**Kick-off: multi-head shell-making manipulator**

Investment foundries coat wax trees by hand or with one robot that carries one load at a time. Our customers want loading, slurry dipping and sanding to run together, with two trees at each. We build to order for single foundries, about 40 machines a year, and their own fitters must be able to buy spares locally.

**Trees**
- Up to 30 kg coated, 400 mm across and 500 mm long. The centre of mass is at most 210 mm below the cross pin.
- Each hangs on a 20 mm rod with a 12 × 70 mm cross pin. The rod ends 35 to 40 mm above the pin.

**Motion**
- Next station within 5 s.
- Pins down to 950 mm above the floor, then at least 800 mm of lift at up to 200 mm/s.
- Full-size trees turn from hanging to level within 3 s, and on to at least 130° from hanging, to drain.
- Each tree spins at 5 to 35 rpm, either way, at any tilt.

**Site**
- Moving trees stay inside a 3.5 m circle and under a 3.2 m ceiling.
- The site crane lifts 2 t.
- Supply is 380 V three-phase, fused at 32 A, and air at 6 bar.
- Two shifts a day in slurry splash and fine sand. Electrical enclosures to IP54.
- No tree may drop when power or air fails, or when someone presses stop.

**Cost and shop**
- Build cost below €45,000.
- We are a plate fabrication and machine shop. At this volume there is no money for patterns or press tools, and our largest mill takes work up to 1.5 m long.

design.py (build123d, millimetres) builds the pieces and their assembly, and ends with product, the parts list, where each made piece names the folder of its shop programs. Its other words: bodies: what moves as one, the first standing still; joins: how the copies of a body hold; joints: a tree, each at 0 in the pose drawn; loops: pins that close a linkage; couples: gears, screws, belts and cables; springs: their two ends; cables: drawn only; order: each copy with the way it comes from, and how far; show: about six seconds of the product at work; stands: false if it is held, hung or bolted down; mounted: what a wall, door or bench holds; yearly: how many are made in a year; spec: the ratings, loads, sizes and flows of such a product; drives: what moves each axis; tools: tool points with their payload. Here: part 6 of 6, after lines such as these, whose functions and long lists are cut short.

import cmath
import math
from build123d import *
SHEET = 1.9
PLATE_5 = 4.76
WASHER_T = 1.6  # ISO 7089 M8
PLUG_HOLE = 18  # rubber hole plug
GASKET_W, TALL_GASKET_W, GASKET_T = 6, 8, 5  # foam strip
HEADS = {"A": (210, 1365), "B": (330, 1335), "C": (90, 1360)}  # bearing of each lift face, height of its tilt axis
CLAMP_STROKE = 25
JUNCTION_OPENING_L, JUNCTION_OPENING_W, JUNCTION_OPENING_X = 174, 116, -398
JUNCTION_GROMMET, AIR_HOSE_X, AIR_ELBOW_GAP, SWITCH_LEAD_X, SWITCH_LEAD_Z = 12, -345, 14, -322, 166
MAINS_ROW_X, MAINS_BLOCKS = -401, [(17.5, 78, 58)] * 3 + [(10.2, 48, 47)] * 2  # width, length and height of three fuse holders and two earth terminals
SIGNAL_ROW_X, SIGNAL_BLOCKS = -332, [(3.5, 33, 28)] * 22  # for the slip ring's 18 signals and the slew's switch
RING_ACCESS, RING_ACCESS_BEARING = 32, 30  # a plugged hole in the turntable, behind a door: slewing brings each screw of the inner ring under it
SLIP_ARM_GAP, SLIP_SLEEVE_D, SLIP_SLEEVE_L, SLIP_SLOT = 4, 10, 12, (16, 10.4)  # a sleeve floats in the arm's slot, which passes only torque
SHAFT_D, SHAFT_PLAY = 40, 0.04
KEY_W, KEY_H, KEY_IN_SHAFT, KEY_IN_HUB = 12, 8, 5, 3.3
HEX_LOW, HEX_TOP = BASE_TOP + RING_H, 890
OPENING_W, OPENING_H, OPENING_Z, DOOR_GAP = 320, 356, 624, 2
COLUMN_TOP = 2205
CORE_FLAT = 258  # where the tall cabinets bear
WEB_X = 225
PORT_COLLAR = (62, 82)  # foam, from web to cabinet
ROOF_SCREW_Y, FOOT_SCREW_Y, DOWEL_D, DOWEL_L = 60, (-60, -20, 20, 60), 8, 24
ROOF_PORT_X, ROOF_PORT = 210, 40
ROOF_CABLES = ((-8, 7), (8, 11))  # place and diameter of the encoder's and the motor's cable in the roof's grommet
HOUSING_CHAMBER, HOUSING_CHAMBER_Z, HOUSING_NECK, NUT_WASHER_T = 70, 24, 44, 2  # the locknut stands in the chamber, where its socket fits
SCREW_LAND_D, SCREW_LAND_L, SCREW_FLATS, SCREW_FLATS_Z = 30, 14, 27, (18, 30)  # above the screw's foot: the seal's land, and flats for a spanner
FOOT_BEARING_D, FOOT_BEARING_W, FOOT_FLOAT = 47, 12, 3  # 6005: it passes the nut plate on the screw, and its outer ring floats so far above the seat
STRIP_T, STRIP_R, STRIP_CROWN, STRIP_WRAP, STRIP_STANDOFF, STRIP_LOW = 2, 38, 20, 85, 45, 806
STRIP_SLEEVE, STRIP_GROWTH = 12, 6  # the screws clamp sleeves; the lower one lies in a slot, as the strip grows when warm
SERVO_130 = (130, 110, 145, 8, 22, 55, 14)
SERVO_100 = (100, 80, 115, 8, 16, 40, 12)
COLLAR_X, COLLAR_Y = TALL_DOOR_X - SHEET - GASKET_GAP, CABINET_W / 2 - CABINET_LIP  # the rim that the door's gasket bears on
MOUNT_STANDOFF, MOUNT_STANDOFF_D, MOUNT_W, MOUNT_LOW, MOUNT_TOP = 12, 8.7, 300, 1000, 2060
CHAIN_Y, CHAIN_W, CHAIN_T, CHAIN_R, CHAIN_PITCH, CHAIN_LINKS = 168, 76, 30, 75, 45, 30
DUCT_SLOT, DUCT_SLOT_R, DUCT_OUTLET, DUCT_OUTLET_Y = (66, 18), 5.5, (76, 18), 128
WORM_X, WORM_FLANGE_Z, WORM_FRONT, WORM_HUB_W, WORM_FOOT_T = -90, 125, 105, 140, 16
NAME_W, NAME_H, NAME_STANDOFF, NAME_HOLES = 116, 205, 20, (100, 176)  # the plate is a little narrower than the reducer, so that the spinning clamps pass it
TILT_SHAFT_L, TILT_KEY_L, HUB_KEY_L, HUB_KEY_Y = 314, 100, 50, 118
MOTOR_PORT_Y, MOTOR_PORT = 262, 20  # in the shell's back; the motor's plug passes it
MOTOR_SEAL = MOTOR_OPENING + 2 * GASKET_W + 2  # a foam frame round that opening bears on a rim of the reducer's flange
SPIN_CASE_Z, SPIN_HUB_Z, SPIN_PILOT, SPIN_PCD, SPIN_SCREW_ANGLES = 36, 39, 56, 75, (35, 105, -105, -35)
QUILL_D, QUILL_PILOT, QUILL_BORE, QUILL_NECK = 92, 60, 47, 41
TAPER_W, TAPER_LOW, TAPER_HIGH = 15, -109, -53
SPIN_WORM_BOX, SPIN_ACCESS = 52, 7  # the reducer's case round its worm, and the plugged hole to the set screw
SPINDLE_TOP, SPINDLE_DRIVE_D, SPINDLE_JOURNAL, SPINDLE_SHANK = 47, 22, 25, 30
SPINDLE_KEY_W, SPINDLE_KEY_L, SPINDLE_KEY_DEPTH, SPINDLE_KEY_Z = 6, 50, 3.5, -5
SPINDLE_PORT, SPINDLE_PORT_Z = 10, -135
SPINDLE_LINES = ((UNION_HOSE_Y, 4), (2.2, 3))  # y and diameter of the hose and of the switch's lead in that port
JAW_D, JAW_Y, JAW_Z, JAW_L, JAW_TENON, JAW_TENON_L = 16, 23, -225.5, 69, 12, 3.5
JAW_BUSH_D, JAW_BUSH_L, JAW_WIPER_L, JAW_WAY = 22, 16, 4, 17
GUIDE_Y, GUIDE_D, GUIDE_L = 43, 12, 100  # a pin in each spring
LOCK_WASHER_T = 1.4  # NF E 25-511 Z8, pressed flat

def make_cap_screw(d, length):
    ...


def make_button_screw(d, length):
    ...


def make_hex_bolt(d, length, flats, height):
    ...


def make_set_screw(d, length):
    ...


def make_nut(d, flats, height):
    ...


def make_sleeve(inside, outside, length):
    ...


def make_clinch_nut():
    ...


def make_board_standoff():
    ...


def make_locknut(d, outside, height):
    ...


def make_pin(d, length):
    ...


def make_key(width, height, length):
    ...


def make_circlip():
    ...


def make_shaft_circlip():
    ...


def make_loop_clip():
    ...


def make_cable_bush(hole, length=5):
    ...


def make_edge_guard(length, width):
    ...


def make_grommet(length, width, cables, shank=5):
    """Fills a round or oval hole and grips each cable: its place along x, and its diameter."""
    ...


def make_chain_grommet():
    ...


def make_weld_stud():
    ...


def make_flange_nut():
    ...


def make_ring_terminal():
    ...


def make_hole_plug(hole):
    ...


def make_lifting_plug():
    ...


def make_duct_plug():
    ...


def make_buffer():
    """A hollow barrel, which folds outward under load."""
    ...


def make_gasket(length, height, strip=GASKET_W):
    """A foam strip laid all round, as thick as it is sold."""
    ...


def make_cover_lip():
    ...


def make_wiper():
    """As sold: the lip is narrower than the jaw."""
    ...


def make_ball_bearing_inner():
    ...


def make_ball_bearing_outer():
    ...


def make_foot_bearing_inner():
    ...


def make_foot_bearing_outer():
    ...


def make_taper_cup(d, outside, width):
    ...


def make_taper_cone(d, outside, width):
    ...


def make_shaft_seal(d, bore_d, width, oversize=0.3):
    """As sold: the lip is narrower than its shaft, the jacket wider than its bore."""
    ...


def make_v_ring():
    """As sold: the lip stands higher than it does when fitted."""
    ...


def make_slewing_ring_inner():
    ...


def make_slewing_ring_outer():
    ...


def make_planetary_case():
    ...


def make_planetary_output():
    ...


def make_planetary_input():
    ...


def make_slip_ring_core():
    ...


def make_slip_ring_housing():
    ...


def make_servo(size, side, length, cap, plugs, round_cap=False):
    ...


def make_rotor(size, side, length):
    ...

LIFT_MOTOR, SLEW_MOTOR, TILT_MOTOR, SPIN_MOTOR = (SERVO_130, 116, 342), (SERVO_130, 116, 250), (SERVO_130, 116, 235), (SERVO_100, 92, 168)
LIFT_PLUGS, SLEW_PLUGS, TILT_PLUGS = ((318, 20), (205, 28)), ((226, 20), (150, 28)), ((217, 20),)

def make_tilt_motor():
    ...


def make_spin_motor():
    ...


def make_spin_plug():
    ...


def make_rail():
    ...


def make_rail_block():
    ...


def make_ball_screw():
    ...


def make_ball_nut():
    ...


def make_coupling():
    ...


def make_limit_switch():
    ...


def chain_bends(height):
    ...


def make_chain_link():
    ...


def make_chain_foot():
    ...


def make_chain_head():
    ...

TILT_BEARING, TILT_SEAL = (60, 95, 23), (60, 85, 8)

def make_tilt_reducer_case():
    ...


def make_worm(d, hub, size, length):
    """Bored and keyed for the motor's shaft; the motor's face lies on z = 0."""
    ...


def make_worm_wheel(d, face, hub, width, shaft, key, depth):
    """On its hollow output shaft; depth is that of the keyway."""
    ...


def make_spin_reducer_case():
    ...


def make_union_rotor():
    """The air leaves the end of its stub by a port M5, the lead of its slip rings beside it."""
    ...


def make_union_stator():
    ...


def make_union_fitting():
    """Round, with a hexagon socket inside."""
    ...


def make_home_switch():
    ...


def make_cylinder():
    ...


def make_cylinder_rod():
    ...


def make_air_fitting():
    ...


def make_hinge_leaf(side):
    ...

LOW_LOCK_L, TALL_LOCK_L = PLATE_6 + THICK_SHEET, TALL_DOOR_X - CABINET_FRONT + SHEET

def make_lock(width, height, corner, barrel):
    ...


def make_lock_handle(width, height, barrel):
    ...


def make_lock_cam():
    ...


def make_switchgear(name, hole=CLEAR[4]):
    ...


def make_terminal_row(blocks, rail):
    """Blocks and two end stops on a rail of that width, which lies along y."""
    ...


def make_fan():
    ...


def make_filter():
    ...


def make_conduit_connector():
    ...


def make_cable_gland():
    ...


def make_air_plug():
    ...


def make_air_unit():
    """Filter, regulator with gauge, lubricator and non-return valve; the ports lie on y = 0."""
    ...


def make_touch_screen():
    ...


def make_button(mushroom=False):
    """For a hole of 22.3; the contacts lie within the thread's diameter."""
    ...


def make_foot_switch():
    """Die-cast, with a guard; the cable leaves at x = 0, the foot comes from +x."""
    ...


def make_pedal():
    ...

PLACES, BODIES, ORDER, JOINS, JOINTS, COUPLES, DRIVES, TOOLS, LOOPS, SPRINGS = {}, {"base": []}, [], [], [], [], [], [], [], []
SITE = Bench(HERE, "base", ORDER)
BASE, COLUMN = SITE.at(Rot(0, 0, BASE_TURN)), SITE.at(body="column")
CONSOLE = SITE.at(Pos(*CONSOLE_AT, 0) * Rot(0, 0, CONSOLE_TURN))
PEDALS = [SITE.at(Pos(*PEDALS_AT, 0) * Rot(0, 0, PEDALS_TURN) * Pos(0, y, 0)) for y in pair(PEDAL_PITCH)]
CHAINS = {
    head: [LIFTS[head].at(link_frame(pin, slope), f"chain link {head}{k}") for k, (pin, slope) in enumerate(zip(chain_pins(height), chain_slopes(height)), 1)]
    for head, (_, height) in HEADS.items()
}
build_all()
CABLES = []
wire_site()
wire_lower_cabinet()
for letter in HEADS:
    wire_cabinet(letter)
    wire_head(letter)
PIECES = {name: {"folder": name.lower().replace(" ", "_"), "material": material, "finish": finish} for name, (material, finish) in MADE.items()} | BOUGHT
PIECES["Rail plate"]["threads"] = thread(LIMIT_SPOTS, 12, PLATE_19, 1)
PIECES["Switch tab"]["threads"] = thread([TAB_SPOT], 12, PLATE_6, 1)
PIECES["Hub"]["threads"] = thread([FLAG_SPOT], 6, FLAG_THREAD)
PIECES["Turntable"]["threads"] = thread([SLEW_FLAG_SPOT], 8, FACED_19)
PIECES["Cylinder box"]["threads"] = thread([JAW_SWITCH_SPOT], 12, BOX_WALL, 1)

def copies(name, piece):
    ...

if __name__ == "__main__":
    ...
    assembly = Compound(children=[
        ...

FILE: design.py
        *copies("Lift motor", make_servo(*LIFT_MOTOR, 62, LIFT_PLUGS)),  # Lift motor
        *copies("Lift motor rotor", make_rotor(*LIFT_MOTOR)),  # Lift motor rotor
        *copies("Tilt motor", make_tilt_motor()),  # Tilt motor
        *copies("Tilt motor rotor", make_rotor(*TILT_MOTOR)),  # Tilt motor rotor
        *copies("Spin motor", make_spin_motor()),  # Spin motor
        *copies("Spin motor rotor", make_rotor(*SPIN_MOTOR)),  # Spin motor rotor
        *copies("Spin plug", make_spin_plug()),  # Spin plug
        *copies("Slewing ring inner", make_slewing_ring_inner()),  # Slewing ring inner
        *copies("Slewing ring outer", make_slewing_ring_outer()),  # Slewing ring outer
        *copies("Slew reducer", make_planetary_case()),  # Slew reducer
        *copies("Slew reducer output", make_planetary_output()),  # Slew reducer output
        *copies("Slew reducer input", make_planetary_input()),  # Slew reducer input
        *copies("Slip ring core", make_slip_ring_core()),  # Slip ring core
        *copies("Slip ring housing", make_slip_ring_housing()),  # Slip ring housing
        *copies("Rail", make_rail()),  # Rail
        *copies("Rail block", make_rail_block()),  # Rail block
        *copies("Ball screw", make_ball_screw()),  # Ball screw
        *copies("Ball nut", make_ball_nut()),  # Ball nut
        *copies("Thrust bearing outer", make_ball_bearing_outer()),  # Thrust bearing outer
        *copies("Thrust bearing inner", make_ball_bearing_inner()),  # Thrust bearing inner
        *copies("Floating bearing outer", make_foot_bearing_outer()),  # Floating bearing outer
        *copies("Floating bearing inner", make_foot_bearing_inner()),  # Floating bearing inner
        *copies("Circlip", make_circlip()),  # Circlip
        *copies("Shaft circlip", make_shaft_circlip()),  # Shaft circlip
        *copies("Locknut KM5", make_locknut(25, 38, 7)),  # Locknut KM5
        *copies("Support washer", make_sleeve(25, 35, NUT_WASHER_T)),  # Support washer
        *copies("Foot seal", make_shaft_seal(SCREW_LAND_D, FOOT_BEARING_D, 7)),  # Foot seal
        *copies("Coupling", make_coupling()),  # Coupling
        *copies("Limit switch", make_limit_switch()),  # Limit switch
        *copies("Lock nut M12", make_nut(12, 15, 2.5)),  # Lock nut M12
        *copies("Buffer", make_buffer()),  # Buffer
        *copies("Chain link", make_chain_link()),  # Chain link
        *copies("Chain foot", make_chain_foot()),  # Chain foot
        *copies("Chain head", make_chain_head()),  # Chain head
        *copies("Tilt reducer", make_tilt_reducer_case()),  # Tilt reducer
        *copies("Tilt wheel", make_worm_wheel(146, 40, 60, WORM_HUB_W, SHAFT_D, KEY_W, KEY_IN_HUB)),  # Tilt wheel
        *copies("Tilt worm", make_worm(33, 40, SERVO_130, 208)),  # Tilt worm
        *copies("Tilt bearing cup", make_taper_cup(*TILT_BEARING)),  # Tilt bearing cup
        *copies("Tilt bearing cone", make_taper_cone(*TILT_BEARING)),  # Tilt bearing cone
        *copies("Tilt seal", make_shaft_seal(*TILT_SEAL)),  # Tilt seal
        *copies("Spin reducer", make_spin_reducer_case()),  # Spin reducer
        *copies("Spin wheel", make_worm_wheel(60, 24, 35, 2 * SPIN_HUB_Z, SPINDLE_DRIVE_D, SPINDLE_KEY_W, 2.8)),  # Spin wheel
        *copies("Spin worm", make_worm(19, 26, SERVO_100, 110)),  # Spin worm
        *copies("Spindle bearing cup", make_taper_cup(SPINDLE_JOURNAL, QUILL_BORE, TAPER_W)),  # Spindle bearing cup
        *copies("Spindle bearing cone", make_taper_cone(SPINDLE_JOURNAL, QUILL_BORE, TAPER_W)),  # Spindle bearing cone
        *copies("Spindle seal", make_shaft_seal(SPINDLE_SHANK, QUILL_BORE, 7, oversize=0.2)),  # Spindle seal
        *copies("V-ring", make_v_ring()),  # V-ring
        *copies("Rotary union", make_union_stator()),  # Rotary union
        *copies("Rotary union rotor", make_union_rotor()),  # Rotary union rotor
        *copies("Union fitting", make_union_fitting()),  # Union fitting
        *copies("Loop clip", make_loop_clip()),  # Loop clip
        *copies("Home switch", make_home_switch()),  # Home switch
        *copies("Clamp cylinder", make_cylinder()),  # Clamp cylinder
        *copies("Clamp cylinder rod", make_cylinder_rod()),  # Clamp cylinder rod
        *copies("Air fitting", make_air_fitting()),  # Air fitting
        *copies("Guide pin", make_pin(GUIDE_D, GUIDE_L)),  # Guide pin
        *copies("Dowel pin", make_pin(DOWEL_D, DOWEL_L)),  # Dowel pin
        *copies("Jaw bush", make_sleeve(JAW_D + 0.02, JAW_BUSH_D, JAW_BUSH_L)),  # Jaw bush
        *copies("Jaw wiper", make_wiper()),  # Jaw wiper
        *copies("Key 12x8x50", make_key(KEY_W, KEY_H, HUB_KEY_L)),  # Key 12x8x50
        *copies("Key 12x8x100", make_key(KEY_W, KEY_H, TILT_KEY_L)),  # Key 12x8x100
        *copies("Key 6x6x50", make_key(SPINDLE_KEY_W, SPINDLE_KEY_W, SPINDLE_KEY_L)),  # Key 6x6x50
        *copies("Spacer 2", make_sleeve(8.4, STRIP_SLEEVE, STRIP_T)),  # Spacer 2
        *copies("Spacer 12", make_sleeve(6.4, SLIP_SLEEVE_D, SLIP_SLEEVE_L)),  # Spacer 12
        *copies("Spacer 20", make_sleeve(5.3, 10, NAME_STANDOFF)),  # Spacer 20
        *copies("Spacer 45", make_sleeve(8.4, 16, STRIP_STANDOFF)),  # Spacer 45
        *copies("Cable bush 10", make_cable_bush(10, 7)),  # Cable bush 10
        *copies("Cable bush 20", make_cable_bush(20)),  # Cable bush 20
        *copies("Cable bush 40", make_cable_bush(40)),  # Cable bush 40
        *copies("Cable bush 50", make_cable_bush(50)),  # Cable bush 50
        *copies("Chain grommet", make_chain_grommet()),  # Chain grommet
        *copies("Roof grommet", make_grommet(ROOF_PORT, ROOF_PORT, ROOF_CABLES, 12)),  # Roof grommet
        *copies("Hose grommet", make_grommet(JUNCTION_GROMMET, JUNCTION_GROMMET, [(0, 8)], PLATE_5)),  # Hose grommet
        *copies("Lead grommet", make_grommet(JUNCTION_GROMMET, JUNCTION_GROMMET, [(0, 4)], PLATE_5)),  # Lead grommet
        *copies("Spindle grommet", make_grommet(SPINDLE_PORT, SPINDLE_PORT, SPINDLE_LINES, 7)),  # Spindle grommet
        *copies("Motor grommet", make_grommet(MOTOR_PORT, MOTOR_PORT, [(0, 8)])),  # Motor grommet
        *copies("Duct guard", make_edge_guard(*DUCT_OUTLET)),  # Duct guard
        *copies("Hole plug", make_hole_plug(PLUG_HOLE)),  # Hole plug
        *copies("Hole plug 7", make_hole_plug(SPIN_ACCESS)),  # Hole plug 7
        *copies("Hole plug 32", make_hole_plug(RING_ACCESS)),  # Hole plug 32
        *copies("Lifting plug", make_lifting_plug()),  # Lifting plug
        *copies("Weld stud", make_weld_stud()),  # Weld stud
        *copies("Flange nut", make_flange_nut()),  # Flange nut
        *copies("Lock washer", make_sleeve(8.2, 16, LOCK_WASHER_T)),  # Lock washer
        *copies("Ring terminal", make_ring_terminal()),  # Ring terminal
        *copies("Duct plug", make_duct_plug()),  # Duct plug
        *copies("Door gasket", make_gasket(OPENING_W - 2 * DOOR_GAP - 2, OPENING_H - 2 * DOOR_GAP - 2)),  # Door gasket
        *copies("Junction gasket", make_gasket(JUNCTION_OPENING_L + 2 * GASKET_W + 2, JUNCTION_OPENING_W + 2 * GASKET_W + 2)),  # Junction gasket
        *copies("Shell gasket", make_gasket(MOTOR_SEAL, MOTOR_SEAL)),  # Shell gasket
        *copies("Tall gasket", make_gasket(2 * COLLAR_Y - SHEET + TALL_GASKET_W, COLUMN_TOP - HEX_TOP - SHEET + TALL_GASKET_W, TALL_GASKET_W)),  # Tall gasket
        *copies("Port collar", make_sleeve(*PORT_COLLAR, CORE_FLAT - WEB_X)),  # Port collar
        *copies("Cover lip", make_cover_lip()),  # Cover lip
        *copies("Hinge fixed leaf", make_hinge_leaf(-1)),  # Hinge fixed leaf
        *copies("Hinge door leaf", make_hinge_leaf(1)),  # Hinge door leaf
        *copies("Lower lock", make_lock(34, 130, 4, LOW_LOCK_L)),  # Lower lock
        *copies("Lower lock handle", make_lock_handle(34, 130, LOW_LOCK_L)),  # Lower lock handle
        *copies("Tall lock", make_lock(32, 80, 14, TALL_LOCK_L)),  # Tall lock
        *copies("Tall lock handle", make_lock_handle(32, 80, TALL_LOCK_L)),  # Tall lock handle
        *copies("Lock nut M22", make_nut(22, 26, 2.5)),  # Lock nut M22
        *copies("Lock cam", make_lock_cam()),  # Lock cam
        *copies("Board standoff", make_board_standoff()),  # Board standoff
        *copies("Servo drive 2 kW", make_switchgear("Servo drive 2 kW")),  # Servo drive 2 kW
        *copies("Servo drive 750 W", make_switchgear("Servo drive 750 W")),  # Servo drive 750 W
        *copies("Terminal row", make_switchgear("Terminal row")),  # Terminal row
        *copies("Junction terminals", make_terminal_row(MAINS_BLOCKS, 35)),  # Junction terminals
        *copies("Signal terminals", make_terminal_row(SIGNAL_BLOCKS, 15)),  # Signal terminals
        *copies("Console terminals", make_switchgear("Console terminals", 8)),  # Console terminals
        *copies("Clamp valve", make_switchgear("Clamp valve")),  # Clamp valve
        *copies("Dump valve", make_switchgear("Dump valve")),  # Dump valve
        *copies("PLC", make_switchgear("PLC")),  # PLC
        *copies("Power supply", make_switchgear("Power supply")),  # Power supply
        *copies("Circuit breaker", make_switchgear("Circuit breaker")),  # Circuit breaker
        *copies("Contactor", make_switchgear("Contactor")),  # Contactor
        *copies("Safety relay", make_switchgear("Safety relay")),  # Safety relay
        *copies("Brake relay", make_switchgear("Brake relay")),  # Brake relay
        *copies("Fan", make_fan()),  # Fan
        *copies("Filter", make_filter()),  # Filter
        *copies("Conduit connector", make_conduit_connector()),  # Conduit connector
        *copies("Cable gland", make_cable_gland()),  # Cable gland
        *copies("Gland locknut", make_nut(25, 32, 6)),  # Gland locknut
        *copies("Air plug", make_air_plug()),  # Air plug
        *copies("Air unit", make_air_unit()),  # Air unit
        *copies("Touch screen", make_touch_screen()),  # Touch screen
        *copies("Push button", make_button()),  # Push button
        *copies("Stop button", make_button(mushroom=True)),  # Stop button
        *copies("Button ring", make_sleeve(22, 29, 6)),  # Button ring
        *copies("Foot switch", make_foot_switch()),  # Foot switch
        *copies("Foot switch pedal", make_pedal()),  # Foot switch pedal
        *copies("Clinch nut", make_clinch_nut()),  # Clinch nut
        *copies("Clinch standoff", make_sleeve(6, MOUNT_STANDOFF_D, MOUNT_STANDOFF)),  # Clinch standoff
        *copies("Nut M4", make_nut(4, 7, 3.2)),  # Nut M4
        *copies("Nut M6", make_nut(6, 10, 5.2)),  # Nut M6
        *copies("Nut M8", make_nut(8, 13, 6.8)),  # Nut M8
        *copies("Hex bolt M6x16", make_hex_bolt(6, 16, 10, 4)),  # Hex bolt M6x16
        *copies("Washer M8", make_sleeve(8.4, 16, WASHER_T)),  # Washer M8
        *copies("Screw M4x6", make_cap_screw(4, 6)),  # Screw M4x6
        *copies("Screw M16x70", make_cap_screw(16, 70)),  # Screw M16x70
        *copies("Screw M16x40", make_cap_screw(16, 40)),  # Screw M16x40
        *copies("Screw M8x16", make_cap_screw(8, 16)),  # Screw M8x16
        *copies("Screw M8x25", make_cap_screw(8, 25)),  # Screw M8x25
        *copies("Screw M6x12", make_cap_screw(6, 12)),  # Screw M6x12
        *copies("Screw M12x30", make_cap_screw(12, 30)),  # Screw M12x30
        *copies("Screw M8x30", make_cap_screw(8, 30)),  # Screw M8x30
        *copies("Screw M10x30", make_cap_screw(10, 30)),  # Screw M10x30
        *copies("Screw M12x35", make_cap_screw(12, 35)),  # Screw M12x35
        *copies("Screw M6x45", make_cap_screw(6, 45)),  # Screw M6x45
        *copies("Screw M8x20", make_cap_screw(8, 20)),  # Screw M8x20
        *copies("Screw M10x40", make_cap_screw(10, 40)),  # Screw M10x40
        *copies("Screw M8x35", make_cap_screw(8, 35)),  # Screw M8x35
        *copies("Screw M6x20", make_cap_screw(6, 20)),  # Screw M6x20
        *copies("Screw M3x8", make_cap_screw(3, 8)),  # Screw M3x8
        *copies("Screw M6x60", make_cap_screw(6, 60)),  # Screw M6x60
        *copies("Screw M10x20", make_cap_screw(10, 20)),  # Screw M10x20
        *copies("Screw M8x90", make_cap_screw(8, 90)),  # Screw M8x90
        *copies("Screw M6x25", make_cap_screw(6, 25)),  # Screw M6x25
        *copies("Screw M3x20", make_cap_screw(3, 20)),  # Screw M3x20
        *copies("Button screw M5x12", make_button_screw(5, 12)),  # Button screw M5x12
        *copies("Button screw M4x8", make_button_screw(4, 8)),  # Button screw M4x8
        *copies("Button screw M5x8", make_button_screw(5, 8)),  # Button screw M5x8
        *copies("Button screw M5x10", make_button_screw(5, 10)),  # Button screw M5x10
        *copies("Button screw M8x60", make_button_screw(8, 60)),  # Button screw M8x60
        *copies("Button screw M4x10", make_button_screw(4, 10)),  # Button screw M4x10
        *copies("Button screw M4x16", make_button_screw(4, 16)),  # Button screw M4x16
        *copies("Button screw M4x20", make_button_screw(4, 20)),  # Button screw M4x20
        *copies("Button screw M8x25", make_button_screw(8, 25)),  # Button screw M8x25
        *copies("Button screw M5x35", make_button_screw(5, 35)),  # Button screw M5x35
        *copies("Set screw M6x10", make_set_screw(6, 10)),  # Set screw M6x10
        *copies("Set screw M5x4", make_set_screw(5, 4)),  # Set screw M5x4
        *copies("Set screw M6x8", make_set_screw(6, 8)),  # Set screw M6x8
    ])

SPINS, CLAMPS = [[f"{axis} {head}{number}" for head in HEADS for number in (1, 2)] for axis in ("spin", "clamp")]


def with_chains(moves):
    steps, now = [], {}
    for move, seconds in moves:
        count = max(math.ceil(abs(value - now.get(name, 0)) / (2 * CHAIN_PITCH)) if name.startswith("lift") else 1 for name, value in move.items())
        for k in range(1, count + 1):
            pose = {name: now.get(name, 0) + (value - now.get(name, 0)) * k / count for name, value in move.items()}
            for head, (_, height) in HEADS.items():
                if f"lift {head}" in move:
                    links = list(zip(CHAINS[head], chain_bends(height + pose[f"lift {head}"]), chain_bends(height)))
                    pose |= {link.body: round(bend - drawn, 2) for link, bend, drawn in links[1:-8] + links[-7:]}
            steps.append({"move": pose, "seconds": round(seconds / count, 2), "steady": count > 1})
        now |= move
    return steps


product = {
    "name": "Three-head shell-making manipulator",
    "yearly": 40,
    "pieces": PIECES,
    "bodies": BODIES,
    "joins": JOINS,
    "joints": JOINTS,
    "couples": COUPLES,
    "drives": DRIVES,
    "tools": TOOLS,
    "loops": LOOPS,
    "springs": SPRINGS,
    # 380 V 32 A, three phases and earth, from the site's lockable isolator: gland, fused junction terminals, slip ring, breaker, two contactors in series, terminal rows, 13 servo drives.
    # Earth, 10 mm2 from the site: the stud in the junction box, then twice over, by two cores and two rings of the slip ring, to the two studs on the turntable;
    # from there terminal rows, the stud of each cabinet, a strap to each door, a core to each motor.
    # 24 V 20 A from the power supply, fused in the terminal rows: PLC, safety relay, coils, drive logic, fans and switches; back through the slip ring and the conduit to the console.
    # Brake rail, 24 V 7 A: from the power supply through an auxiliary contact of each contactor in series, to the brake relay and the brake sockets of the output boards.
    # Valve rail, 24 V 1 A: from the power supply through two instant contacts of the safety relay in series, to the dump valve and the valve sockets of the output boards.
    # The PLC's inputs, outputs and bus reach the panel's terminal row by a multicore and a bus cable; every other signal ends on that row.
    # Slew motor and encoder: the drive on the control panel, by a power and an encoder cable. Its brake: the brake relay, which that drive commands. Its reference switch: the signal terminals in the junction box.
    # Lift motor, brake and encoder: a 2 kW drive in the head's cabinet, by two cables through the web and the roof. Its limit switches: the terminal row there.
    # Tilt motor, brake and encoder: the other 2 kW drive, by one hybrid cable through the chain. The home switch: the output board, through the chain.
    # The braking resistors inside the 2 kW drives take what a sinking head or the slowing column feeds back.
    # Spin motors and encoders: the 750 W drives, by one hybrid cable each through the chain and round the hub. The encoders keep the spindles' angle without power.
    # The output board switches the brakes of lift and tilt (1 A each) twice: on the live side by a force-guided relay, which the drive commands, and on the 0 V side by a MOSFET, which the PLC commands.
    # The PLC reads both back, tries each alone before a brake is released, and drops the safety relay if one sticks. A third relay, read back likewise, feeds the two valves only at the loading place.
    # The fan hangs on the terminal row, and blows filtered air in.
    # Jaw switches: the terminal row in the head's cabinet, by a lead each through the hollow spindle, the union's slip rings and the chain. A head neither tilts nor spins until each tree's switch has closed.
    # Air, 6 bar: plug, air unit, the slip ring's union, dump valve, clamp valves, chain, rotary unions, a hose down each spindle, clamp cylinders.
    # A valve with current opens its clamp. Without current or air, or with a burst hose, the springs keep the clamp shut.
    # Touch screen, buttons and pedals reach the PLC through the console's terminals, the conduit, the slip ring and the terminal row.
    # The stop button's two contacts drop the safety relay. Its instant contacts stop the drives and cut the valve rail, so that the dump valve vents the air and no clamp can open;
    # then its delayed contacts drop both contactors, which cut the mains and the brake rail; the drives' torque goes off when the brakes have set.
    # Before each start the relay checks both contactors by their mirror contacts, and the dump valve by its spool monitor.
    "cables": CABLES,
    "order": ORDER,
    "show": with_chains([
        (dict.fromkeys(CLAMPS, CLAMP_STROKE), 0.4),
        (dict.fromkeys(CLAMPS, 0), 0.4),
        ({"lift A": 360, "lift B": 450, "lift C": 360, "tilt B": 45}, 1.2),
        ({"slew": 120, "tilt A": 40, "tilt B": 90, "tilt C": 60}, 1.4),
        ({"lift A": -180, "lift B": 180, **dict.fromkeys(SPINS, 360)}, 1.4),
        ({"lift A": 450, "tilt A": 130, "tilt B": 120, "lift C": -180, "tilt C": 0, **dict.fromkeys(SPINS, 720)}, 1.6),
        ({"slew": 240, "tilt A": 90, "tilt B": 0, **dict.fromkeys(SPINS, 1080)}, 1.4),
    ]),
    "stands": False,
    "mounted": ["Floor plate-1", "Console foot-1"],  # by the site's floor anchors
    "spec": {"grams": 1550000, "volts": 380, "watts": 13000},
}
